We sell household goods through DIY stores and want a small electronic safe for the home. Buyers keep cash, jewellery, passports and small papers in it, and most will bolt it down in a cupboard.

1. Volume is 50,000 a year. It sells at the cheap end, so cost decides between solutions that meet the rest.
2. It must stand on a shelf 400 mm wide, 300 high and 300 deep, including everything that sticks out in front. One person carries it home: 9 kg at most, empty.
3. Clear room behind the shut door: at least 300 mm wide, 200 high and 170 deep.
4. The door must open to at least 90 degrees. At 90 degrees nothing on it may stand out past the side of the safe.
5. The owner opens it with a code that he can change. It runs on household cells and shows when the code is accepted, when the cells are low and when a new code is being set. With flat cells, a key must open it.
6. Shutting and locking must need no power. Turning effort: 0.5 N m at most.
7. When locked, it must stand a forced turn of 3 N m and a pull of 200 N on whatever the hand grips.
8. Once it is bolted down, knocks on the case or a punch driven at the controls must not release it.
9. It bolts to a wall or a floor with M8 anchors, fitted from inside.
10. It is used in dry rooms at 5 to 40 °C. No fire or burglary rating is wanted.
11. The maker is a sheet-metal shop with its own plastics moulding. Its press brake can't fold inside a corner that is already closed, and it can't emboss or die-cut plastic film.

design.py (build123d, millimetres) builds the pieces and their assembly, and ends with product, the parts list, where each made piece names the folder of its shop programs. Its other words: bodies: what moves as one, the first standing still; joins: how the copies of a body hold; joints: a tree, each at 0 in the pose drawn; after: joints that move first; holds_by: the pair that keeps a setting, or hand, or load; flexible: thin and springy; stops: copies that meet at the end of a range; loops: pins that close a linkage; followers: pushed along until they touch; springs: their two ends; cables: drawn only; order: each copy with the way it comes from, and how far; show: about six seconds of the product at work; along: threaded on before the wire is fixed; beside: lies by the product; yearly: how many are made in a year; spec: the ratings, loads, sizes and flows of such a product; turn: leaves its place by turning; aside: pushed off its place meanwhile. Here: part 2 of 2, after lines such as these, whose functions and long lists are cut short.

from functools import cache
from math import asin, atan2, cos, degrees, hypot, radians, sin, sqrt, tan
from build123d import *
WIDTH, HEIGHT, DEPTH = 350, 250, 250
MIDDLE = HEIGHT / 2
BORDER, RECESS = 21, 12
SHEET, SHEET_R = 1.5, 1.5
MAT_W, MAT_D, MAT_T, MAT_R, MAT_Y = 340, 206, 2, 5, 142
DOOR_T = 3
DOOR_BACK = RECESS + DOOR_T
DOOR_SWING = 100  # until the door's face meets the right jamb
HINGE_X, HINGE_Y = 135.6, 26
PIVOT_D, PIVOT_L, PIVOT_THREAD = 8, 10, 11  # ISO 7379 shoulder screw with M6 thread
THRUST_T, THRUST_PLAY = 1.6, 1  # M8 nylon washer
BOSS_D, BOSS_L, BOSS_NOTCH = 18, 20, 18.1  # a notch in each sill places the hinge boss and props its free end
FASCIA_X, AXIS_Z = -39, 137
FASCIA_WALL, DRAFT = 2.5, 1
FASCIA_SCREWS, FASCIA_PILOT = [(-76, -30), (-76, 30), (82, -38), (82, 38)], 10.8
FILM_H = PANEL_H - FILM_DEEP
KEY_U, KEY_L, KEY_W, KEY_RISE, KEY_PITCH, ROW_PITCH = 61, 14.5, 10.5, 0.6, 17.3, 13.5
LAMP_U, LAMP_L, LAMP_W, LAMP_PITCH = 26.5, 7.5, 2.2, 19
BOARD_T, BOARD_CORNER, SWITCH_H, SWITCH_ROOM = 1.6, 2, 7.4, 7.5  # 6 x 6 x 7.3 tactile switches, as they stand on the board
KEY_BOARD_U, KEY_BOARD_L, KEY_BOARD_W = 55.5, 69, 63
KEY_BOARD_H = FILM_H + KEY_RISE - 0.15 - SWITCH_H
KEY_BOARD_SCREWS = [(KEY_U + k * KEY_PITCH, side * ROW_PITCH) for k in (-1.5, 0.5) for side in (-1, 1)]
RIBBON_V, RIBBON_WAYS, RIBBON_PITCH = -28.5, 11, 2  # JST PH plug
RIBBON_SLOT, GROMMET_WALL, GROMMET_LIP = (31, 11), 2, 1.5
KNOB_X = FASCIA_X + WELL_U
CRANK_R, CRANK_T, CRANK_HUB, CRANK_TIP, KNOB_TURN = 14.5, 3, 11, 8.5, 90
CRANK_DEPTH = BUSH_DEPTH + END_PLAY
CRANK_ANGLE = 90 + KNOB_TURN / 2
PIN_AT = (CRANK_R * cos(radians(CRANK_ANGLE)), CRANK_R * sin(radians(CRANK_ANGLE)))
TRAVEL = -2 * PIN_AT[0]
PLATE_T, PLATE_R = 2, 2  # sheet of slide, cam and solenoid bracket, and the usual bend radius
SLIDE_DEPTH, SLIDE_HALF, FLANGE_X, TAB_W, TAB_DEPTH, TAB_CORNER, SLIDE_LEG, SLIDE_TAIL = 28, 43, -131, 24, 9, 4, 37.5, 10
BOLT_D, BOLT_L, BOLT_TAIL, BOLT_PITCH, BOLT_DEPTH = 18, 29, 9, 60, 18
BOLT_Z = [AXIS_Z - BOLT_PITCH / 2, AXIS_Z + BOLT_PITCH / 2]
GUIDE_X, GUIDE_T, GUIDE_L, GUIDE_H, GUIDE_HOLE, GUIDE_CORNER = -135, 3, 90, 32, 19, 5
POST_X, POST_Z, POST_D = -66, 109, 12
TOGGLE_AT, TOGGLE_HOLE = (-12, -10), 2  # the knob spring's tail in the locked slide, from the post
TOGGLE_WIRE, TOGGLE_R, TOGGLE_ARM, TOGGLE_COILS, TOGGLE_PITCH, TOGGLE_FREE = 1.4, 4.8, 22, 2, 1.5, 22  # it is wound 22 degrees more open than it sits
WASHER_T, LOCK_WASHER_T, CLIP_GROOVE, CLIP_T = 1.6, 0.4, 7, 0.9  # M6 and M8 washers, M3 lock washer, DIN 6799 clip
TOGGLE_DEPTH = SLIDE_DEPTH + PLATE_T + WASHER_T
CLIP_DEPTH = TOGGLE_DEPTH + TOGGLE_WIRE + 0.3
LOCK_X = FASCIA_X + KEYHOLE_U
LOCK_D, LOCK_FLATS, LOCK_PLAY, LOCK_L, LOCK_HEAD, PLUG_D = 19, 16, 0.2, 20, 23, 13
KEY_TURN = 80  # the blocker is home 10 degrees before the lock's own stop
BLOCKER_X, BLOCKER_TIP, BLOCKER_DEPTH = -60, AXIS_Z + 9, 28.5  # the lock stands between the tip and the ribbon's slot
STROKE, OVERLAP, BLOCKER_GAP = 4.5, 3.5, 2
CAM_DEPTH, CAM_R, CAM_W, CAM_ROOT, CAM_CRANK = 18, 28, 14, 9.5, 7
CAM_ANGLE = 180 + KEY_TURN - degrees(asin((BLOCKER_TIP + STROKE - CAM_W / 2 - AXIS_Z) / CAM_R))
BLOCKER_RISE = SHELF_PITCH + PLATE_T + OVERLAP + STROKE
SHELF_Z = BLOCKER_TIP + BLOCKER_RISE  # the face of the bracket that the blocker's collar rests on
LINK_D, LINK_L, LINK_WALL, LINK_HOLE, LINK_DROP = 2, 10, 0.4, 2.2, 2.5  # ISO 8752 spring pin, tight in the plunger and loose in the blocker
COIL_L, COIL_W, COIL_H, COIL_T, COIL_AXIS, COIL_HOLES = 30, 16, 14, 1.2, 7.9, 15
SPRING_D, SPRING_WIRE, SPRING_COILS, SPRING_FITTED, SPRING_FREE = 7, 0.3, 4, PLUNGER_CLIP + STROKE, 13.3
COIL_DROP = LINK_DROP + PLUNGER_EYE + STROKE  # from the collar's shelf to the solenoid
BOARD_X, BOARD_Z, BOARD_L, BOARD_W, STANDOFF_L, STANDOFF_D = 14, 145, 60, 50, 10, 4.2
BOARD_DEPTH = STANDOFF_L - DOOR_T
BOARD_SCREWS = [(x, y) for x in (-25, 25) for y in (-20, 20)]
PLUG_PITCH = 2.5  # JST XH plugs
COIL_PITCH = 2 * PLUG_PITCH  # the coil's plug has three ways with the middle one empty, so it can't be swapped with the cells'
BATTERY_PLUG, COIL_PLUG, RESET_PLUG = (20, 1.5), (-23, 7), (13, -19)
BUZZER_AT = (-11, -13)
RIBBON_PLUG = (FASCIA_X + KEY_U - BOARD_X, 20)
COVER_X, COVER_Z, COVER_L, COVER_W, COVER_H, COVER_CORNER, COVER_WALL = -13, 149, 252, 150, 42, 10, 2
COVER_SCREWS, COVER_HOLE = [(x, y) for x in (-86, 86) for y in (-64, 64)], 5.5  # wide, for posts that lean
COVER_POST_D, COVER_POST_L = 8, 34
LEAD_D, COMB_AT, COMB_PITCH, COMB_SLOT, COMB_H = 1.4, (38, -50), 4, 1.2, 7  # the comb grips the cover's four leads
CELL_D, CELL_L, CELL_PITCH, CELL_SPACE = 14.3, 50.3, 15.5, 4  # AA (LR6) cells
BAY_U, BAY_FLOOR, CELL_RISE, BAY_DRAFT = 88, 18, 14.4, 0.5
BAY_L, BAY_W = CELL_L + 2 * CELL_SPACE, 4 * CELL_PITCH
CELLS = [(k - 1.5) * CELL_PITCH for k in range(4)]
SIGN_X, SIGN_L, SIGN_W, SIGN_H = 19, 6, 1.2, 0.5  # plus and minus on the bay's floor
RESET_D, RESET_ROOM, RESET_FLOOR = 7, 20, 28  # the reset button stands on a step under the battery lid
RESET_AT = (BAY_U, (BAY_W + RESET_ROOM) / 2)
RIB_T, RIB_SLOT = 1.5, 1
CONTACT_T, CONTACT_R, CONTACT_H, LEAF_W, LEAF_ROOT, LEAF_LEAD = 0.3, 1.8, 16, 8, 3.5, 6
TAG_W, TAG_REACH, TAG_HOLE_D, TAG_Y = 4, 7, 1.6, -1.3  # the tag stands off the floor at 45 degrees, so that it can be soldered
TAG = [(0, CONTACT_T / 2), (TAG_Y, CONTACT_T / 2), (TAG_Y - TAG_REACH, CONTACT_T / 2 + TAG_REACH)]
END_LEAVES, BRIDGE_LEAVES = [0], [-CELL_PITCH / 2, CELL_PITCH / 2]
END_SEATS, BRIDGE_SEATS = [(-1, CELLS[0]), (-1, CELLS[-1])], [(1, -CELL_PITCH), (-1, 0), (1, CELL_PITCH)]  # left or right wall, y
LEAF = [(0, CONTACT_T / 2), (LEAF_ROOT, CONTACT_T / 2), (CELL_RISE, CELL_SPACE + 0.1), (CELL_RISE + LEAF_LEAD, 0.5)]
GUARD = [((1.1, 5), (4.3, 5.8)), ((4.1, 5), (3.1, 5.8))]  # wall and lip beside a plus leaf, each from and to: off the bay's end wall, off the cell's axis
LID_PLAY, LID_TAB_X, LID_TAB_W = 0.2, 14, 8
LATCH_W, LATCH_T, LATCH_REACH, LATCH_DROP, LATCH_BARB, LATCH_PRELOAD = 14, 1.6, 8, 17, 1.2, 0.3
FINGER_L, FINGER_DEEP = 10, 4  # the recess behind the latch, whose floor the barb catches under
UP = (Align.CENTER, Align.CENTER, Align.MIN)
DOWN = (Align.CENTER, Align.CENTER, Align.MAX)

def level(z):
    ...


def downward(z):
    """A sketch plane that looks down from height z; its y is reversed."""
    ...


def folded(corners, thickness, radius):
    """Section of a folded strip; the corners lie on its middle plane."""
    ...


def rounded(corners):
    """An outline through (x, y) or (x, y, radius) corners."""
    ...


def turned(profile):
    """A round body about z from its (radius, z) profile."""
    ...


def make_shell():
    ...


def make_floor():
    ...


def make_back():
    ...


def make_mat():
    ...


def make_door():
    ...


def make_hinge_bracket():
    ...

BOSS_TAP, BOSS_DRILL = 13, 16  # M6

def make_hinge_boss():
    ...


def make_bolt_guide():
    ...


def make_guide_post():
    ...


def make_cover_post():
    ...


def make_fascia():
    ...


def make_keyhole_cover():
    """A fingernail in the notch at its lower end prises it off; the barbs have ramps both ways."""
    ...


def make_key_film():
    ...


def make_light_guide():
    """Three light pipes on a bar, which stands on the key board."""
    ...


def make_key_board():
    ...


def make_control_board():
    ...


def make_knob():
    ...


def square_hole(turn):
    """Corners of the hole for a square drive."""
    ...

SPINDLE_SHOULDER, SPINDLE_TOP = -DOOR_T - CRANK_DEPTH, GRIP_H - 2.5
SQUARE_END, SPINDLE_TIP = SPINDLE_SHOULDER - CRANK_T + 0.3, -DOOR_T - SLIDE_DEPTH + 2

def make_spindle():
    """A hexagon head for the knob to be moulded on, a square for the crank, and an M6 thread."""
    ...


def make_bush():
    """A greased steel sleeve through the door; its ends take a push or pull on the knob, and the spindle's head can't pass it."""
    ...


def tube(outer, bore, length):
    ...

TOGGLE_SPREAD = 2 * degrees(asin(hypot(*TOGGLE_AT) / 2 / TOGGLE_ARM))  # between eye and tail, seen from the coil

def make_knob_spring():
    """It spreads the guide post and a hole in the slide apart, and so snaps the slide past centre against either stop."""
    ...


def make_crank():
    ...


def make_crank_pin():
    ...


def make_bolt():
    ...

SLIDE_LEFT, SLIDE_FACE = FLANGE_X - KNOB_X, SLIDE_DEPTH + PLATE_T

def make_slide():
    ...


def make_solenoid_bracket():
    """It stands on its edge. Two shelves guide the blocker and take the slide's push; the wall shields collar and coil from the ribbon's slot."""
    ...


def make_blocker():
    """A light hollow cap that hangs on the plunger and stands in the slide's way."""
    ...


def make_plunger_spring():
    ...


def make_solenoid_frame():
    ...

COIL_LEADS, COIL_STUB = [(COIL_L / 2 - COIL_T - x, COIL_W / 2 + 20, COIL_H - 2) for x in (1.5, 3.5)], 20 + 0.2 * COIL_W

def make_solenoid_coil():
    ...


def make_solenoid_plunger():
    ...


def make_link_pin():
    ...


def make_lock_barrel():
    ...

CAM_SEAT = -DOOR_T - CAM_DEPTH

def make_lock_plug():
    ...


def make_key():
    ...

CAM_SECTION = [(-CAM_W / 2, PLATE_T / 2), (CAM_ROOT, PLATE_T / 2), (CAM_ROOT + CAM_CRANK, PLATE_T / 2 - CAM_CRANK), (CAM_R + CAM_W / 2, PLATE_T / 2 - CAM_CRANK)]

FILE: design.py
def make_override_cam():
    with BuildPart() as cam:
        with BuildSketch(Plane.XZ):
            add(folded(CAM_SECTION, PLATE_T, PLATE_R))
        extrude(amount=CAM_W, both=True)
        with BuildSketch():
            SlotArc(Edge.make_line((0, 0), (CAM_R, 0)), CAM_W)
            add(rounded(square_hole(90 - CAM_ANGLE)), mode=Mode.SUBTRACT)
        extrude(amount=CAM_W, both=True, mode=Mode.INTERSECT)
    return cam.part


# ---- Inner cover and battery bay ----

BAY_DEEP, CEILING = COVER_H - BAY_FLOOR, COVER_H - COVER_WALL
BAY_FLARE = 2 * BAY_DEEP * tan(radians(BAY_DRAFT))
BAY_END, LATCH_WALL = BAY_W / 2 + RESET_ROOM, -BAY_W / 2 - LATCH_REACH

LID_L, LID_W = BAY_L - 2 * LID_PLAY, BAY_END + BAY_W / 2
LID_Y = RESET_ROOM / 2 + BAY_FLARE / 2 - 0.03  # the latch pushes the lid against the wall at its tabs

# Width, ends and floor of the cells' room, the reset button's step, the latch's well and the finger recess
BAY_POCKETS = [(BAY_L, -BAY_W / 2, BAY_W / 2, BAY_FLOOR), (BAY_L, 0, BAY_END, RESET_FLOOR),
               (LATCH_W + 4, LATCH_WALL, 0, BAY_FLOOR), (LATCH_W + 4, LATCH_WALL - FINGER_L, 0, COVER_H - FINGER_DEEP)]


def battery_bay(wall):
    with BuildPart() as bay:
        for width, start, end, floor in BAY_POCKETS:
            with BuildSketch(downward(COVER_H)), Locations((BAY_U, -(start + end) / 2)):
                Rectangle(width + BAY_FLARE + 2 * wall, end - start + BAY_FLARE + 2 * wall)
            extrude(amount=COVER_H - floor + wall, taper=BAY_DRAFT)
    return bay.part


@cache
def inner_cover_outside():
    with BuildPart() as outside:
        with BuildSketch():
            RectangleRounded(COVER_L, COVER_W, COVER_CORNER)
        extrude(amount=COVER_H, taper=DRAFT)
        fillet(outside.edges().group_by(Axis.Z)[-1], 2 * COVER_WALL)
        with BuildSketch(downward(COVER_H)), Locations(*COVER_SCREWS):
            Circle(5)
        extrude(amount=CEILING - COVER_POST_L, taper=DRAFT, mode=Mode.SUBTRACT)
        add(battery_bay(0), mode=Mode.SUBTRACT)
        with BuildSketch(level(BAY_FLOOR)):
            for k, y in enumerate(CELLS):
                with Locations((BAY_U, y)), GridLocations(2 * SIGN_X, 0, 2, 1):
                    Rectangle(SIGN_L, SIGN_W)
                with Locations((BAY_U + (SIGN_X if k % 2 else -SIGN_X), y)):
                    Rectangle(SIGN_W, SIGN_L)
        extrude(amount=SIGN_H)
        for side, ribs in ((-1, (-2, -1, 1, 2, 3)), (1, (-2, 0, 2, 3))):  # T-ribs hold the contacts and carry the lid
            with BuildSketch(level(BAY_FLOOR)), Locations(*[(BAY_U + side * BAY_L / 2, k * CELL_PITCH) for k in ribs]):
                Rectangle(2 * RIB_SLOT + 1, RIB_T)
                with Locations((-side * (RIB_SLOT + RIB_T / 2), 0)):
                    Rectangle(RIB_T, 5)
            extrude(amount=CEILING - BAY_FLOOR, taper=BAY_DRAFT)
        with BuildSketch(level(BAY_FLOOR)):  # guards hold the leaf back at each plus end, where only a cell's button reaches it
            for k, y in enumerate(CELLS):
                end = 1 if k % 2 else -1
                for edge in (-1, 1):
                    for (near, far), (inner, outer) in GUARD:
                        with Locations((BAY_U + end * (BAY_L - near - far) / 2, y + edge * (inner + outer) / 2)):
                            Rectangle(far - near, outer - inner)
        extrude(amount=CELL_RISE + 3, taper=BAY_DRAFT)
        with BuildPart():  # cradles for the cells
            with BuildSketch(level(BAY_FLOOR)), Locations((BAY_U, 0)), GridLocations(CELL_L / 2, 0, 2, 1):
                Rectangle(RIB_T, BAY_W + 2)
            extrude(amount=CELL_RISE - 3, taper=BAY_DRAFT)
            with Locations(*[Location((BAY_U, y, BAY_FLOOR + CELL_RISE + 0.1), (0, 90, 0)) for y in CELLS]):
                Cylinder(CELL_D / 2 + 0.1, CELL_L, mode=Mode.SUBTRACT)
    return outside.part


@cache
def inner_cover_inside():
    with BuildPart() as inside:
        with BuildSketch():
            RectangleRounded(COVER_L - 2 * COVER_WALL, COVER_W - 2 * COVER_WALL, COVER_CORNER - COVER_WALL)
        extrude(amount=CEILING, taper=DRAFT)
        fillet(inside.edges().group_by(Axis.Z)[-1], COVER_WALL)
        with BuildSketch(downward(COVER_H)), Locations(*COVER_SCREWS):
            Circle(5 + COVER_WALL)
        extrude(amount=COVER_H - COVER_POST_L, taper=DRAFT, mode=Mode.SUBTRACT)
        add(battery_bay(COVER_WALL), mode=Mode.SUBTRACT)
        with BuildSketch(downward(CEILING)), Locations((COMB_AT[0], -COMB_AT[1])), GridLocations(0, COMB_PITCH, 1, 3):
            Rectangle(COVER_WALL, COMB_PITCH - COMB_SLOT)
        extrude(amount=COMB_H, taper=BAY_DRAFT, mode=Mode.SUBTRACT)
        with BuildSketch(), Locations((BAY_U, BAY_END + 2)), GridLocations(2 * LID_TAB_X, 0, 2, 1):  # windows under the lid's tabs and barb
            Rectangle(LID_TAB_W + 1.5, 5)
        extrude(amount=CEILING + LID_PLAY, taper=BAY_DRAFT)
        with BuildSketch(), Locations((BAY_U, LATCH_WALL - 2)):
            Rectangle(LATCH_W + 1.5, 5)
        extrude(amount=CEILING - FINGER_DEEP, taper=BAY_DRAFT)
        with Locations((*RESET_AT, RESET_FLOOR)):
            Cylinder(RESET_D / 2 + 0.1, 2 * COVER_WALL, align=DOWN)
        with BuildSketch(level(COVER_POST_L - 1)):
            with Locations(*COVER_SCREWS):
                Circle(COVER_HOLE / 2)
            with Locations((BOARD_X - COVER_X, COVER_Z - BOARD_Z)), Locations(BUZZER_AT), GridLocations(0, 5, 1, 5):  # sound slots
                SlotOverall(22, 2.5)
        extrude(amount=COVER_H - COVER_POST_L + 1)
        with Locations(*[(BAY_U + side * (BAY_L / 2 - 0.55), y, BAY_FLOOR) for side, y in END_SEATS + BRIDGE_SEATS]):  # for the contacts' tags
            Box(1.2, TAG_W + 0.2, 2 * COVER_WALL, align=DOWN)
        r = BOLT_D / 2 + 1
        with BuildSketch(Plane.YZ.offset(-COVER_L / 2 - 1)), Locations(*[(COVER_Z - z, 0) for z in BOLT_Z]):
            add(rounded([(-r - 0.7, 0), (r + 0.7, 0), (r, BOLT_DEPTH + r, r - 0.5), (-r, BOLT_DEPTH + r, r - 0.5)]))
        extrude(amount=3 * COVER_WALL)
    return inside.part


def make_inner_cover():
    with BuildPart() as cover:
        add(inner_cover_outside())
        add(inner_cover_inside(), mode=Mode.SUBTRACT)
    return cover.part


# The lid's U-shaped latch, as (distance beyond the lid's edge, z); it is drawn into the cover by its preload
LATCH_FACE, LATCH_TOP, BARB_TOP = LATCH_REACH + BAY_FLARE - 0.08 + LATCH_PRELOAD, COVER_WALL - 0.2, -FINGER_DEEP - 0.15
LATCH_GAP = [(LATCH_FACE - LATCH_T - 0.2, LATCH_TOP), (LATCH_FACE - LATCH_T - 1.4, LATCH_T - LATCH_DROP, 1), (1.1 + LATCH_T, LATCH_T - LATCH_DROP, 1), (0.3 + LATCH_T, COVER_WALL)]
LATCH = [(-1, COVER_WALL), (-1, 0), (0.3, 0, 0.3), (1.1, -LATCH_DROP, 1 + LATCH_T), (LATCH_FACE - 1.4, -LATCH_DROP, 1 + LATCH_T), (LATCH_FACE - 0.6, BARB_TOP - 4.5),
         (LATCH_FACE + LATCH_BARB, BARB_TOP - 0.5), (LATCH_FACE + LATCH_BARB, BARB_TOP), (LATCH_FACE, BARB_TOP), (LATCH_FACE - 0.1, LATCH_TOP)] + LATCH_GAP


def latch_body(corners):
    with BuildPart() as latch:
        with BuildSketch(Plane.YZ):
            add(rounded([(-LID_W / 2 - s, *rest) for s, *rest in corners]))
        extrude(amount=LATCH_W, both=True)
        with BuildSketch(Plane.XZ):
            add(rounded([(side * x, z) for side in (1, -1) for x, z in ((LATCH_W / 2 - 0.3, -LATCH_DROP), (LATCH_W / 2, 0), (LATCH_W / 2 - 0.1, 3))[::side]]))
        extrude(amount=LID_W, mode=Mode.INTERSECT)
    return latch.part


def make_battery_lid():
    with BuildPart() as lid:
        with BuildSketch():
            RectangleRounded(LID_L, LID_W, 1)
        extrude(amount=COVER_WALL)
        with BuildSketch(), Locations((0, LID_W / 2)), GridLocations(2 * LID_TAB_X, 0, 2, 1):
            RectangleRounded(LID_TAB_W, 5, 1)
        extrude(amount=-1.5)
        add(latch_body(LATCH))
    return lid.part


def contact_corners(leaves, leaf_end, tag_end):
    """A contact's outline, with its leaves reaching to y = leaf_end and its solder tag to y = tag_end."""
    x, w = (len(leaves) * CELL_PITCH - RIB_T) / 2 - 0.1, LEAF_W / 2
    edge, top = [(TAG_W / 2, tag_end), (TAG_W / 2, 0), (x, 0, 0.5), (x, CONTACT_H, 0.5)], []
    for middle in sorted(leaves, reverse=True):
        half = [(w + 1, CONTACT_H, 0.5), (w + 1, LEAF_ROOT - 1, 0.4), (w, LEAF_ROOT - 1, 0.4), (w, leaf_end)]
        top += [(middle + u, *rest) for u, *rest in half] + [(middle - u, *rest) for u, *rest in reversed(half)]
    return edge + top + [(-u, *rest) for u, *rest in reversed(edge)]


def contact_strip(leaves, tag_end):
    with BuildPart() as strip:
        with BuildSketch():
            add(rounded(contact_corners(leaves, LEAF_ROOT - 0.4, tag_end)))
        extrude(amount=CONTACT_T)
        with BuildSketch(*[Plane.YZ.offset(x) for x in leaves]):
            add(folded(LEAF, CONTACT_T, CONTACT_R))
        extrude(amount=LEAF_W / 2, both=True)
    return strip.part


ON_TAG = Pos(0, *TAG[-1]) * Rot(-45, 0, 0) * Pos(Y=TAG_W / 2)  # the solder eye


def contact(leaves):
    """Its tag is bent aside under the bay's floor."""
    with BuildPart() as strip:
        add(contact_strip(leaves, -CONTACT_T))
        with BuildSketch(Plane.YZ):
            add(folded(TAG, CONTACT_T, CONTACT_R))
        extrude(amount=TAG_W / 2, both=True)
        with Locations(ON_TAG):
            Hole(TAG_HOLE_D / 2, CONTACT_T)
    return strip.part


def make_end_contact():
    return contact(END_LEAVES)


def make_bridge_contact():
    return contact(BRIDGE_LEAVES)

# ---- Standard parts ----

def pan_screw(diameter, length, head, high):
    with BuildPart() as screw:
        add(turned([(0, -length), (diameter / 2, -length), (diameter / 2, 0), (head / 2, 0), (head / 2, high, 0.55 * high), (0, high)]))
        with Locations((0, 0, high)), PolarLocations(0, 2, angular_range=180):
            Box(0.55 * head, 0.13 * head, high, mode=Mode.SUBTRACT)
    return screw.part


def hex_nut(bore, flats, high, collar=0):
    with BuildPart() as nut:
        with BuildSketch():
            RegularPolygon(flats / 2, 6, major_radius=False)
        extrude(amount=high)
        Cylinder(0.47 * flats, high + collar, align=UP)
        Hole(bore / 2)
    return nut.part


def make_shoulder_screw():
    with BuildPart() as screw:
        add(turned([(0, -PIVOT_THREAD), (3, -PIVOT_THREAD), (3, -2.6), (2.3, -2.6), (2.3, 0), (PIVOT_D / 2, 0), (PIVOT_D / 2, PIVOT_L),
                    (6.5, PIVOT_L), (6.5, PIVOT_L + 5.5, 0.5), (0, PIVOT_L + 5.5)]))
        with BuildSketch(level(PIVOT_L + 5.5)):
            RegularPolygon(2, 6, major_radius=False)
        extrude(amount=-3.3, mode=Mode.SUBTRACT)
    return screw.part


def make_grommet():
    """Its smaller lip is pushed through the door."""
    with BuildPart() as grommet:
        for z, high, grow in ((0, DOOR_T, 0), (-GROMMET_LIP, GROMMET_LIP, GROMMET_WALL / 2), (DOOR_T, GROMMET_LIP, GROMMET_WALL)):
            with BuildSketch(level(z)):
                SlotOverall(*[size + 2 * grow for size in RIBBON_SLOT])
                SlotOverall(*[size - 2 * GROMMET_WALL for size in RIBBON_SLOT], mode=Mode.SUBTRACT)
            extrude(amount=high)
    return grommet.part

def make_clip():
    with BuildPart() as clip:
        add(tube(2 * CLIP_GROOVE, CLIP_GROOVE, CLIP_T))
        Box(CLIP_GROOVE, 0.85 * CLIP_GROOVE, 2 * CLIP_T, align=(Align.MIN, Align.CENTER, Align.CENTER), mode=Mode.SUBTRACT)
    return clip.part


def make_cell():
    return turned([(0, 0), (CELL_D / 2, 0, 0.4), (CELL_D / 2, CELL_L - 1.2, 0.4), (2.55, CELL_L - 1.2), (2.55, CELL_L), (0, CELL_L)])


def make_reset_button():
    with BuildPart() as button:
        add(turned([(0, -10), (4.75, -10), (4.75, 0), (RESET_D / 2, 0), (RESET_D / 2, 7), (2, 7), (2, 12), (0, 12)]))
        with Locations((0, 0, -10)), GridLocations(4, 0, 2, 1):
            Box(0.6, 2, 5, align=DOWN)
    return button.part


# ---- Places ----

def outward(x, z, height=0):
    """On the door's face, with z toward the viewer."""
    return Pos(x, RECESS - height, z) * Rot(90, 0, 0)


def inward(x, z, depth=0):
    """On the door's inner face, with z into the safe."""
    return Pos(x, DOOR_BACK + depth, z) * Rot(-90, 0, 0)


ON_FASCIA, ON_KNOB, ON_LOCK = outward(FASCIA_X, AXIS_Z), outward(KNOB_X, AXIS_Z), outward(LOCK_X, AXIS_Z)
ON_COVER, ON_BOARD = inward(COVER_X, COVER_Z), inward(BOARD_X, BOARD_Z, BOARD_DEPTH)
ON_BAY = ON_COVER * Pos(BAY_U, 0, BAY_FLOOR)
ON_SHELF = Pos(BLOCKER_X, DOOR_BACK + BLOCKER_DEPTH, SHELF_Z) * Rot(0, 180, 0)
ON_SPRING, ON_RESET = ON_SHELF * Pos(Z=-COIL_DROP), ON_COVER * Pos(*RESET_AT, RESET_FLOOR - COVER_WALL)
ON_COIL = ON_SPRING * Plane((-COIL_AXIS, 0, -COIL_L / 2), x_dir=(0, 0, 1), z_dir=(1, 0, 0)).location
ON_TOGGLE = inward(POST_X, POST_Z, TOGGLE_DEPTH + TOGGLE_WIRE / 2) * Rot(Z=TOGGLE_SPREAD / 2 - 90 - degrees(atan2(TOGGLE_AT[1], TOGGLE_AT[0])))
ON_HINGES = [Pos(HINGE_X, HINGE_Y, SHEET + BOSS_L), Pos(HINGE_X, HINGE_Y, HEIGHT - SHEET - BOSS_L) * Rot(180, 0, 0)]
FLIP = Rot(180, 0, 0)


def in_bay(side, y):
    """A contact's place on the bay's left (-1) or right (1) wall."""
    return ON_BAY * Plane((side * BAY_L / 2, y, 0), x_dir=(0, -side, 0), z_dir=(-side, 0, 0)).location


if __name__ == "__main__":
    hinge_pin, hinge_bracket, hinge_boss, thrust_washer = make_shoulder_screw(), make_hinge_bracket(), make_hinge_boss(), tube(16, 8.4, THRUST_T)
    cover_post, bolt, cell, key = make_cover_post(), make_bolt(), make_cell(), make_key()
    end_contact, bridge_contact, standoff = make_end_contact(), make_bridge_contact(), tube(STANDOFF_D, 3, STANDOFF_L)
    locknut, washer, lock_washer = hex_nut(6, 10, 5.2, 1.8), tube(12, 6.4, WASHER_T), tube(6, 3.2, LOCK_WASHER_T)
    fascia_screw, key_board_screw = pan_screw(2.9, 13, 5.5, 2.4), pan_screw(2.2, 8, 4.2, 1.8)
    board_screw, coil_screw, cover_screw = pan_screw(3, 6, 5.6, 2.4), pan_screw(3, 4, 5.6, 2.4), pan_screw(4, 8, 8, 3.1)
    nut_seats = [(KNOB_X, CRANK_DEPTH + CRANK_T), (LOCK_X, CAM_DEPTH + PLATE_T)]
    lifts, coil_holes = (0, THRUST_PLAY), (-COIL_HOLES / 2, COIL_HOLES / 2)
    assembly = Compound(children=[
        Pos() * make_shell(),  # Shell-1
        Pos() * make_floor(),  # Floor-1
        Pos(0, DEPTH, 0) * Rot(90, 0, 0) * make_back(),  # Back-1
        Pos(0, MAT_Y, SHEET) * make_mat(),  # Mat-1
        *[place * hinge_boss for place in ON_HINGES],  # Hinge boss
        *[place * hinge_pin for place in ON_HINGES],  # Hinge pin
        *[place * Pos(Z=lift) * thrust_washer for place, lift in zip(ON_HINGES, lifts)],  # Thrust washer
        outward(0, MIDDLE, -DOOR_T) * make_door(),  # Door-1
        *[place * Pos(Z=THRUST_T + lift) * hinge_bracket for place, lift in zip(ON_HINGES, lifts)],  # Hinge bracket
        Pos(GUIDE_X, DOOR_BACK, AXIS_Z) * Rot(0, 90, 0) * make_bolt_guide(),  # Bolt guide-1
        inward(POST_X, POST_Z) * make_guide_post(),  # Guide post-1
        *[ON_COVER * Pos(x, y) * cover_post for x, y in COVER_SCREWS],  # Cover post
        outward(FASCIA_X + KEY_U, AXIS_Z + RIBBON_V, -DOOR_T) * make_grommet(),  # Grommet-1
        ON_FASCIA * make_fascia(),  # Fascia-1
        ON_LOCK * make_keyhole_cover(),  # Keyhole cover-1
        ON_FASCIA * Pos(Z=FILM_H) * make_key_film(),  # Key film-1
        ON_FASCIA * Pos(LAMP_U, 0, KEY_BOARD_H) * make_light_guide(),  # Light guide-1
        ON_FASCIA * Pos(KEY_BOARD_U, 0, KEY_BOARD_H - BOARD_T) * make_key_board(),  # Key board-1
        *[ON_FASCIA * Pos(u, v, KEY_BOARD_H - BOARD_T) * FLIP * key_board_screw for u, v in KEY_BOARD_SCREWS],  # Key board screw
        *[inward(FASCIA_X + u, AXIS_Z + v) * fascia_screw for u, v in FASCIA_SCREWS],  # Fascia screw
        ON_KNOB * make_knob(),  # Knob-1
        ON_KNOB * Rot(Z=CRANK_ANGLE) * make_spindle(),  # Spindle-1
        inward(KNOB_X, AXIS_Z) * make_bush(),  # Bush-1
        ON_TOGGLE * make_knob_spring(),  # Knob spring-1
        ON_KNOB * Pos(Z=SPINDLE_SHOULDER - CRANK_T) * Rot(Z=CRANK_ANGLE) * make_crank(),  # Crank-1
        inward(KNOB_X + PIN_AT[0], AXIS_Z + PIN_AT[1], CRANK_DEPTH + CRANK_T) * make_crank_pin(),  # Crank pin-1
        *[inward(x, AXIS_Z, depth) * washer for x, depth in nut_seats],  # Washer
        *[inward(x, AXIS_Z, depth + WASHER_T) * locknut for x, depth in nut_seats],  # Locknut
        ON_KNOB * Pos(Z=-DOOR_T - SLIDE_FACE) * make_slide(),  # Slide-1
        *[Pos(FLANGE_X, DOOR_BACK + BOLT_DEPTH, z) * Rot(0, -90, 0) * bolt for z in BOLT_Z],  # Bolt
        inward(POST_X, POST_Z, SLIDE_FACE) * tube(16, 8.4, WASHER_T),  # Slide washer-1
        inward(POST_X, POST_Z, CLIP_DEPTH) * make_clip(),  # Clip-1
        ON_LOCK * make_lock_barrel(),  # Lock barrel-1
        ON_LOCK * make_lock_plug(),  # Lock plug-1
        inward(LOCK_X, AXIS_Z) * hex_nut(LOCK_D, 22, 3),  # Lock nut-1
        ON_LOCK * Pos(Z=CAM_SEAT - PLATE_T) * Rot(Z=CAM_ANGLE) * make_override_cam(),  # Override cam-1
        *[Pos(x, DEPTH + 15, 0) * key for x in (-45, 15)],  # Key
        ON_SHELF * Pos(Y=-BLOCKER_DEPTH) * make_solenoid_bracket(),  # Solenoid bracket-1
        ON_COIL * make_solenoid_frame(),  # Solenoid frame-1
        ON_COIL * make_solenoid_coil(),  # Solenoid coil-1
        ON_COIL * Pos(X=STROKE) * make_solenoid_plunger(),  # Solenoid plunger-1
        ON_SPRING * make_plunger_spring(),  # Plunger spring-1
        ON_SHELF * make_blocker(),  # Blocker-1
        ON_SHELF * Pos(0, -LINK_L / 2, -LINK_DROP) * Rot(90, 0, 0) * make_link_pin(),  # Link pin-1
        *[ON_COIL * Pos(x, 0, -PLATE_T) * FLIP * lock_washer for x in coil_holes],  # Lock washer
        *[ON_COIL * Pos(x, 0, -PLATE_T - LOCK_WASHER_T) * FLIP * coil_screw for x in coil_holes],  # Solenoid screw
        *[ON_BOARD * Pos(x, y, -STANDOFF_L) * standoff for x, y in BOARD_SCREWS],  # Standoff
        ON_BOARD * make_control_board(),  # Control board-1
        *[ON_BOARD * Pos(x, y, BOARD_T) * board_screw for x, y in BOARD_SCREWS],  # Board screw
        ON_COVER * make_inner_cover(),  # Inner cover-1
        *[ON_COVER * Pos(x, y, COVER_POST_L + COVER_WALL) * cover_screw for x, y in COVER_SCREWS],  # Cover screw
        ON_RESET * make_reset_button(),  # Reset button-1
        ON_RESET * Pos(Z=COVER_WALL) * hex_nut(RESET_D, 10, 2),  # Reset nut-1
        *[in_bay(*seat) * end_contact for seat in END_SEATS],  # End contact
        *[in_bay(*seat) * bridge_contact for seat in BRIDGE_SEATS],  # Bridge contact
        *[ON_BAY * Pos(0, y, CELL_RISE) * Rot(0, 90 if k % 2 else -90, 0) * Pos(Z=-CELL_L / 2) * cell for k, y in enumerate(CELLS)],  # Cell
        ON_BAY * Pos(0, LID_Y, CEILING - BAY_FLOOR) * make_battery_lid(),  # Battery lid-1
    ])


def copies(name, count):
    return [f"{name}-{k + 1}" for k in range(count)]


def made(name, material, finish, **more):
    return {name: {"folder": name.lower().replace(" ", "_"), "material": material, "finish": finish, **more}}


def thread(male, diameter, pitch, start, end):
    return [{"male": male, "d": diameter, "pitch": pitch, "from": start, "to": end}]


def point(place, *at):
    return list((place * Pos(*at)).position)


def lead(colour, *through, d=LEAD_D):
    return {"d": d, "finish": f"{colour} plastic", "through": [["door", list(at), way] for at, way in through]}


def pad(plug, k):
    """Where lead k (0 or 1) of a plug ends on the control board."""
    return point(ON_BOARD, plug[0] + (k - 0.5) * (COIL_PITCH if plug == COIL_PLUG else PLUG_PITCH), plug[1], BOARD_T)


FRONT, REAR, LEFT, RIGHT, ABOVE, BELOW = [0, -1, 0], [0, 1, 0], [-1, 0, 0], [1, 0, 0], [0, 0, 1], [0, 0, -1]
BLACK_COAT, BLACK_ABS, ZINC = "#161616 paint", "#1c1c1c plastic", "zinc steel"
LOCK = "cam lock 19 x 20, quarter turn, square drive 7 with M6 stud, 2 keys, keyed different"
# Four cells give about 5 V under the coil's load. It is ordered without its spring, and the blocker's collar shortens the stroke
SOLENOID = "pull or push solenoid 5 V, 5 W, frame 30 x 16 x 14, stroke 10"
SOLENOID_GROUP = ["Solenoid frame-1", "Solenoid coil-1"]
SLIDE_TILT = 8  # while the bolts are passed through their guide
BODIES = {
    "knob": ["Knob-1", "Spindle-1", "Crank-1", "Crank pin-1", "Washer-1", "Locknut-1"],
    "slide": ["Slide-1", "Bolt-1", "Bolt-2"],
    "plunger": ["Blocker-1", "Solenoid plunger-1", "Link pin-1"],  # the blocker hangs on the pin with 0.2 of play
    "key": ["Lock plug-1", "Override cam-1", "Washer-2", "Locknut-2"],
}
WELDED = [*copies("Hinge bracket", 2), "Bolt guide-1", "Guide post-1", "Bush-1", "Solenoid bracket-1", *copies("Cover post", 4)]
CONTACTS = copies("End contact", 2) + copies("Bridge contact", 3)


def through_comb(slot, k):
    """The way of lead k through the comb's slot (-1 or 1), and round a loop that lets the cover be lifted off."""
    grip = Vector(point(ON_COVER, COMB_AT[0], COMB_AT[1] + slot * COMB_PITCH / 2, CEILING - 2 - k * (LEAD_D + 0.1)))
    return [(grip + (4, 0, 0), LEFT), (grip + (-4, 0, 0), LEFT), (grip + (2 * slot - 36, -2, -20), BELOW)]


cables = []
for k, colour in enumerate(("red", "black")):
    tag = Vector(point(in_bay(*END_SEATS[k]) * ON_TAG))
    stub, pole = Vector(point(ON_COIL, *COIL_LEADS[k])), Vector(point(ON_RESET, 4 * k - 2, 0, -15))
    for start, way, via, plug, wire in (
        (tag, FRONT, [(tag + (4 * k + 3, -5, 8), ABOVE), ((tag.X + 4 * k, tag.Y - 3, COVER_Z + 40), ABOVE), *through_comb(1, k)], BATTERY_PLUG, colour),
        (stub + (0, 0.5, 0), LEFT, [(stub + (-5 - 2 * k, 4, 12), ABOVE), (stub + (13, 4 + 2 * k, 32), RIGHT), (stub + (32 + 2 * k, 20, 0), BELOW)], COIL_PLUG, "blue"),
        (pole, FRONT, [(pole + (0, -5, 10), ABOVE), (pole + (-12, -4, 80), ABOVE), *through_comb(-1, k)], RESET_PLUG, "white"),
    ):
        end = Vector(pad(plug, k))
        cables.append(lead(wire, (start, way), *via, (end + (0, 12, 0), FRONT), (end, FRONT)))
for k in range(RIBBON_WAYS):
    offset_x = (k - (RIBBON_WAYS - 1) / 2) * RIBBON_PITCH
    start = Vector(point(ON_FASCIA, KEY_U + offset_x, RIBBON_V, KEY_BOARD_H - BOARD_T))
    end = Vector(point(ON_BOARD, RIBBON_PLUG[0] + offset_x, RIBBON_PLUG[1], BOARD_T))
    cables.append(lead("grey", (start, REAR), ((start.X, end.Y + 10, start.Z), REAR), (end + (0, 10, 0), FRONT), (end, FRONT), d=1.2))

product = {
    "name": "Electronic home safe",
    "yearly": 50000,
    "pieces": {
        **made("Shell", "steel DC01", BLACK_COAT),
        **made("Floor", "steel DC01", BLACK_COAT),
        **made("Back", "steel DC01", BLACK_COAT),
        **made("Mat", "felt", "dark grey felt"),
        **made("Door", "steel DC01", BLACK_COAT),
        **made("Hinge bracket", "steel DC01", BLACK_COAT),
        **made("Hinge boss", "cold-heading steel C10C", BLACK_COAT, threads=thread(False, 6, 1, [0, 0, 0], [0, 0, -BOSS_TAP])),
        **made("Bolt guide", "steel DC01", BLACK_COAT),
        **made("Guide post", "cold-heading steel C10C", BLACK_COAT),
        **made("Cover post", "cold-heading steel C10C", BLACK_COAT),
        **made("Fascia", "ABS", BLACK_ABS),
        **made("Keyhole cover", "ABS", "#030303 plastic"),
        **made("Key film", "PC", "#1a1a1a plastic", flexible=True),
        **made("Light guide", "PC", "clear"),
        **made("Key board", "FR4", "green"),
        **made("Control board", "FR4", "green"),
        **made("Knob", "ABS", BLACK_ABS),
        **made("Spindle", "cold-heading steel C10C", ZINC, threads=thread(True, 6, 1, [0, 0, SQUARE_END - 1], [0, 0, SPINDLE_TIP])),
        **made("Bush", "cold-heading steel C10C", BLACK_COAT),
        **made("Knob spring", "stainless spring steel 301", "steel", flexible=True),
        **made("Crank", "structural steel S355", ZINC),
        **made("Crank pin", "cold-heading steel C10C", ZINC, set=True),
        **made("Slide", "structural steel S355", ZINC),
        **made("Bolt", "cold-heading steel C10C", "nickel", set=True),
        **made("Override cam", "steel DC01", ZINC),
        **made("Solenoid bracket", "steel DC01", BLACK_COAT),
        **made("Blocker", "cold-heading steel C10C", "nickel"),
        **made("Plunger spring", "stainless steel 304", "steel"),
        **made("Inner cover", "ABS", BLACK_ABS),
        **made("Battery lid", "ABS", BLACK_ABS),
        **made("End contact", "spring steel", "nickel", flexible=True, set=True),
        **made("Bridge contact", "spring steel", "nickel", flexible=True, set=True),
        "Lock barrel": {"bought": LOCK, "material": "zinc die-cast", "finish": "chrome", "grams": 21, "threads": thread(True, LOCK_D, 1, [0, 0, 0], [0, 0, -LOCK_L])},
        "Lock plug": {"bought": LOCK, "material": "zinc die-cast", "finish": "chrome", "grams": 20, "threads": thread(True, 6, 1, [0, 0, CAM_SEAT - PLATE_T], [0, 0, CAM_SEAT - 12])},
        "Lock nut": {"bought": "thin panel nut M19x1, hexagon 22, 3 thick, brass", "material": "brass", "finish": "nickel", "grams": 3, "threads": thread(False, LOCK_D, 1, [0, 0, 0], [0, 0, 3])},
        "Key": {"bought": "flat key for a 19 mm cam lock", "material": "brass", "finish": "nickel", "grams": 8},
        "Solenoid frame": {"bought": SOLENOID, "material": ZINC, "finish": ZINC, "grams": 10.4,
                           "threads": [thread(False, 3, 0.5, [x, 0, 0], [x, 0, COIL_T])[0] for x in (-COIL_HOLES / 2, COIL_HOLES / 2)]},
        "Solenoid coil": {"bought": SOLENOID, "material": "copper wire", "finish": "black tape", "grams": 14},

        "Solenoid plunger": {"bought": SOLENOID, "material": "nickel-plated steel", "finish": "steel", "grams": 6},
        "Link pin": {"bought": "slotted spring pin ISO 8752 2 x 10, heavy duty, 2.82 kN", "material": "spring steel", "finish": "blackened steel", "grams": 0.15, "flexible": True},
        "Grommet": {"bought": "oval rubber grommet for a 31 x 11 slot, 27 x 7, 3 mm panel", "material": "rubber", "finish": "black rubber", "grams": 1.7, "flexible": True},
        "Reset button": {"bought": "miniature push button 7 mm, momentary, 0.5 A", "material": "black plastic", "finish": "red plastic", "grams": 2,
                         "threads": thread(True, RESET_D, 0.75, [0, 0, 0], [0, 0, 7])},
        "Reset nut": {"bought": "thin panel nut M7x0.75, hexagon 10, 2 thick, brass", "material": "brass", "finish": "nickel", "grams": 0.8,
                      "threads": thread(False, RESET_D, 0.75, [0, 0, 0], [0, 0, 2])},
        "Cell": {"bought": "CELL AA"},
        "Hinge pin": {"bought": "shoulder screw 8 x 10, M6, ISO 7379, 12.9", "material": "alloy steel 12.9", "finish": "blackened steel", "grams": 11.1,
                      "threads": thread(True, 6, 1, [0, 0, -2.6], [0, 0, -PIVOT_THREAD])},
        "Thrust washer": {"bought": "NYLON M8"},
        "Washer": {"bought": "ISO7089 M6"},
        "Locknut": {"bought": "ISO7040 M6"},
        "Slide washer": {"bought": "ISO7089 M8"},
        "Clip": {"bought": "DIN6799 7"},
        "Standoff": {"bought": "STANDOFF M3x10"},
        "Lock washer": {"bought": "serrated lock washer M3, DIN 6798 A, 3.2 x 6 x 0.4", "material": ZINC, "finish": ZINC, "grams": 0.06},
        "Solenoid screw": {"bought": "ISO7045 M3x4"},
        "Board screw": {"bought": "ISO7045 M3x6"},
        "Cover screw": {"bought": "ISO7045 M4x8"},
        "Fascia screw": {"bought": "TAPPING 2.9x13"},

        "Key board screw": {"bought": "TAPPING 2.2x8"},
    },
    "bodies": {
        "body": ["Shell-1"],
        "door": ["Door-1", *WELDED, "Fascia-1", "Keyhole cover-1", "Key film-1", "Light guide-1", "Key board-1", *copies("Key board screw", 4),
                 *copies("Fascia screw", 4), "Grommet-1", "Knob spring-1", "Thrust washer-2", "Slide washer-1", "Clip-1", "Lock barrel-1", "Lock nut-1",
                 *SOLENOID_GROUP, "Plunger spring-1", *copies("Lock washer", 2), *copies("Solenoid screw", 2),
                 *copies("Standoff", 4), "Control board-1", *copies("Board screw", 4), "Inner cover-1", *copies("Cover screw", 4), "Reset button-1", "Reset nut-1",
                 *CONTACTS, *copies("Cell", 4), "Battery lid-1"],
        **BODIES,
    },
    "joins": [
        ["Floor-1", "Shell-1", "weld"],  # spot welds in the laps; MIG at the mitres, the shell's own two and its slits as well, ground flush
        ["Back-1", "Shell-1", "weld"], ["Back-1", "Floor-1", "weld"],  # MIG corner seams, ground
        ["Hinge boss-1", "Floor-1", "weld"], ["Hinge boss-2", "Shell-1", "weld"], *[[copy, "Door-1", "weld"] for copy in WELDED],  # MIG fillets
        *[[copy, "Door-1", "press"] for copy in copies("Standoff", 4)], ["Link pin-1", "Solenoid plunger-1", "press"],
        ["Mat-1", "Floor-1", "rests"], ["Knob-1", "Spindle-1", "overmould"], ["Key film-1", "Fascia-1", "glue"],  # the film is self-adhesive round its domes
        ["Grommet-1", "Door-1", "snap"], ["Keyhole cover-1", "Fascia-1", "snap"], ["Battery lid-1", "Inner cover-1", "snap"],
        ["Hinge pin-1", "Hinge boss-1", "glue"], ["Hinge pin-2", "Hinge boss-2", "glue"],  # thread locker
        ["Crank pin-1", "Crank-1", "stake"], ["Bolt-1", "Slide-1", "stake"], ["Bolt-2", "Slide-1", "stake"],
    ],
    "joints": [
        {"name": "door", "type": "hinge", "on": "body", "moves": "door", "at": [HINGE_X, HINGE_Y, MIDDLE], "axis": ABOVE, "range": [0, DOOR_SWING],
         "after": {"plunger": STROKE, "knob": KNOB_TURN}, "holds_by": "hand"},
        {"name": "knob", "type": "hinge", "on": "door", "moves": "knob", "at": point(ON_KNOB), "axis": REAR, "range": [0, KNOB_TURN],
         "after": {"plunger": STROKE}},  # the coil or the key lifts the plunger
        {"name": "slide", "type": "slide", "on": "door", "moves": "slide", "at": [GUIDE_X, DOOR_BACK + BOLT_DEPTH, AXIS_Z], "axis": RIGHT, "range": [0, TRAVEL]},
        {"name": "plunger", "type": "slide", "on": "door", "moves": "plunger", "at": point(ON_SHELF), "axis": ABOVE, "range": [0, STROKE]},
        {"name": "key", "type": "hinge", "on": "door", "moves": "key", "at": point(ON_LOCK), "axis": REAR, "range": [0, KEY_TURN],
         "holds_by": "hand"},  # the wafers hold it at 0; key and hand turn it with the keyhole cover off
    ],
    "loops": [{"between": ["slide", "knob"], "type": "slot", "at": point(ON_KNOB, *PIN_AT, -DOOR_T - SLIDE_DEPTH - PLATE_T / 2), "axis": REAR, "along": ABOVE}],
    "followers": [{"joint": "plunger", "between": ["Blocker-1", "Override cam-1", "Slide-1"], "toward": -1}],  # or the coil lifts it
    "springs": [
        {"copy": "Plunger spring-1", "from": ["door", point(ON_SPRING)], "to": ["plunger", point(ON_SPRING, 0, 0, SPRING_FITTED)]},
        {"copy": "Knob spring-1", "from": ["door", point(ON_TOGGLE)], "to": ["slide", point(inward(POST_X + TOGGLE_AT[0], POST_Z + TOGGLE_AT[1], SLIDE_FACE))]},
    ],
    "stops": [
        {"joint": "door", "at": 0, "between": ["Door-1", "Shell-1"]},
        {"joint": "door", "at": DOOR_SWING, "between": ["Door-1", "Shell-1"]},
        {"joint": "knob", "at": 0, "between": ["Slide-1", "Guide post-1"]},
        {"joint": "knob", "at": KNOB_TURN, "between": ["Slide-1", "Guide post-1"]},
        {"joint": "plunger", "at": 0, "between": ["Blocker-1", "Solenoid bracket-1"]},
        {"joint": "plunger", "at": STROKE, "between": ["Solenoid plunger-1", "Solenoid frame-1"]},
        {"joint": "key", "at": KEY_TURN, "between": ["Override cam-1", "Blocker-1"]},
    ],
    "cables": cables,
    "beside": copies("Key", 2),
    "order": [
        {"group": "case", "steps": [
            {"put": ["Shell-1"]},
            {"put": ["Hinge boss-2"], "from": BELOW, "travel": HEIGHT},
            {"group": "floor", "steps": [{"put": ["Floor-1"]}, {"put": ["Hinge boss-1"], "from": ABOVE, "travel": 30}]},
            {"put": ["@floor"], "from": BELOW, "travel": 30},
            {"put": ["Back-1"], "from": REAR, "travel": 10},
            {"put": ["Mat-1"], "turn": {"at": [-MAT_W / 2, MAT_Y, SHEET + MAT_T], "axis": FRONT, "angle": 33}, "path": [[31, 0, 24], [0, -DEPTH - 10, 0]]},
        ]},
        {"group": "door", "steps": [
            {"put": ["Door-1"]},
            {"put": WELDED, "from": REAR, "travel": 40},
            {"put": copies("Standoff", 4) + ["Grommet-1"], "from": FRONT, "travel": 15},
            {"put": ["Lock barrel-1", "Lock plug-1"], "from": FRONT, "travel": 40},
            {"put": ["Lock nut-1"], "from": REAR, "travel": 40},
            {"put": ["Override cam-1"], "from": REAR, "travel": 25},
            {"group": "fascia", "steps": [
                {"put": ["Fascia-1"]},
                {"put": ["Key film-1"], "from": FRONT, "travel": 10},
                {"put": ["Light guide-1"], "from": REAR, "travel": 20},
                {"put": ["Key board-1"], "from": REAR, "travel": 20},
                {"put": copies("Key board screw", 4), "from": REAR, "travel": 20},
            ]},
            {"put": ["@fascia"], "from": FRONT, "travel": 20},
            {"put": copies("Fascia screw", 4), "from": REAR, "travel": 45},
            {"group": "knob", "steps": [{"put": ["Spindle-1"]}, {"put": ["Knob-1"], "from": FRONT, "travel": 20}]},
            {"put": ["@knob"], "from": FRONT, "travel": 55},
            {"group": "crank", "steps": [{"put": ["Crank-1"]}, {"put": ["Crank pin-1"], "from": REAR, "travel": 10}]},
            {"put": ["@crank"], "from": REAR, "travel": 30},
            {"put": copies("Washer", 2), "from": REAR, "travel": 25},
            {"put": copies("Locknut", 2), "from": REAR, "travel": 25},
            {"group": "slide", "steps": [{"put": ["Slide-1"]}, {"put": copies("Bolt", 2), "from": LEFT, "travel": 10}]},
            {"put": ["@slide"], "turn": {"at": [GUIDE_X + GUIDE_T / 2, DOOR_BACK + SLIDE_FACE + 1, AXIS_Z], "axis": ABOVE, "angle": SLIDE_TILT},
             "path": [[BOLT_L * cos(radians(SLIDE_TILT)), BOLT_L * sin(radians(SLIDE_TILT)), 0], [0, 40, 0]]},
            {"put": ["Slide washer-1"], "from": REAR, "travel": 10},
            {"put": ["Knob spring-1"], "from": REAR, "travel": 15},
            {"put": ["Clip-1"], "path": [[-8, 0, 0], [0, 10, 0]]},
            {"group": "solenoid", "steps": [
                {"put": SOLENOID_GROUP},
                {"put": ["Plunger spring-1"], "from": BELOW, "travel": 10},
                {"put": ["Solenoid plunger-1"], "from": BELOW, "travel": 55},
                {"put": ["Blocker-1"], "from": BELOW, "travel": 10},
                {"put": ["Link pin-1"], "from": REAR, "travel": 15},
            ]},
            {"put": ["@solenoid"], "path": [[0, 0, BLOCKER_RISE + 1], [0, 45, 0]]},
            {"put": copies("Lock washer", 2), "from": RIGHT, "travel": 10},
            {"put": copies("Solenoid screw", 2), "from": RIGHT, "travel": 10},
            {"put": ["Control board-1"], "from": REAR, "travel": 45},
            {"put": copies("Board screw", 4), "from": REAR, "travel": 40},
            {"group": "cover", "steps": [
                {"put": ["Inner cover-1"]},
                {"put": ["Reset button-1"], "from": FRONT, "travel": 55},
                {"put": CONTACTS + ["Reset nut-1"], "from": REAR, "travel": 35},
            ]},
            {"put": ["@cover"], "from": REAR, "travel": 45},
            {"put": copies("Cover screw", 4) + copies("Cell", 4), "from": REAR, "travel": 30},
            {"put": ["Battery lid-1"], "turn": {"at": point(ON_BAY, 0, BAY_END, BAY_DEEP), "axis": LEFT, "angle": 20}, "path": [[0, 1.3, 3.5], [0, 30, 0]]},
            {"put": copies("Thrust washer", 2), "from": REAR, "travel": 25},
            {"put": ["Hinge pin-1"], "path": [[0, 0, 20], [0, 25, 0]]},
            {"put": ["Hinge pin-2"], "path": [[0, 0, -20], [0, 25, 0]]},
        ]},
        {"put": ["@door"]},
        {"put": ["@case"], "turn": {"at": [HINGE_X, HINGE_Y, MIDDLE], "axis": BELOW, "angle": 90}, "path": [[80, 0, 0]],
         "aside": {"Hinge pin-1": [0, 0, PIVOT_THREAD + 0.5], "Hinge pin-2": [0, 0, -PIVOT_THREAD - 0.5]}},
        {"put": ["Keyhole cover-1"], "from": FRONT, "travel": 20},
        {"put": copies("Key", 2), "from": ABOVE, "travel": DEPTH + 10},
    ],
    "spec": {
        "size": [WIDTH, None, HEIGHT], "grams": 7500, "volts": 6, "watts": 5,
        "work": [{"drive": "knob", "by": "hand", "out": "slide", "travel": 20, "newtons": 20}],
        "loads": [{"joint": "knob", "newton_metres": 3}, {"on": "Knob-1", "newtons": 200, "way": FRONT}],
    },
    "show": [
        {"light": True, "seconds": 0.6},
        {"move": {"plunger": STROKE}, "seconds": 0.3},
        {"move": {"plunger": STROKE, "knob": KNOB_TURN}, "seconds": 1},
        {"move": {"door": DOOR_SWING}, "seconds": 1.7},
        {"move": {"door": 0}, "seconds": 1.4},
        {"move": {"knob": 0}, "seconds": 0.8},
        {"move": {"plunger": 0}, "seconds": 0.3},
    ],
}
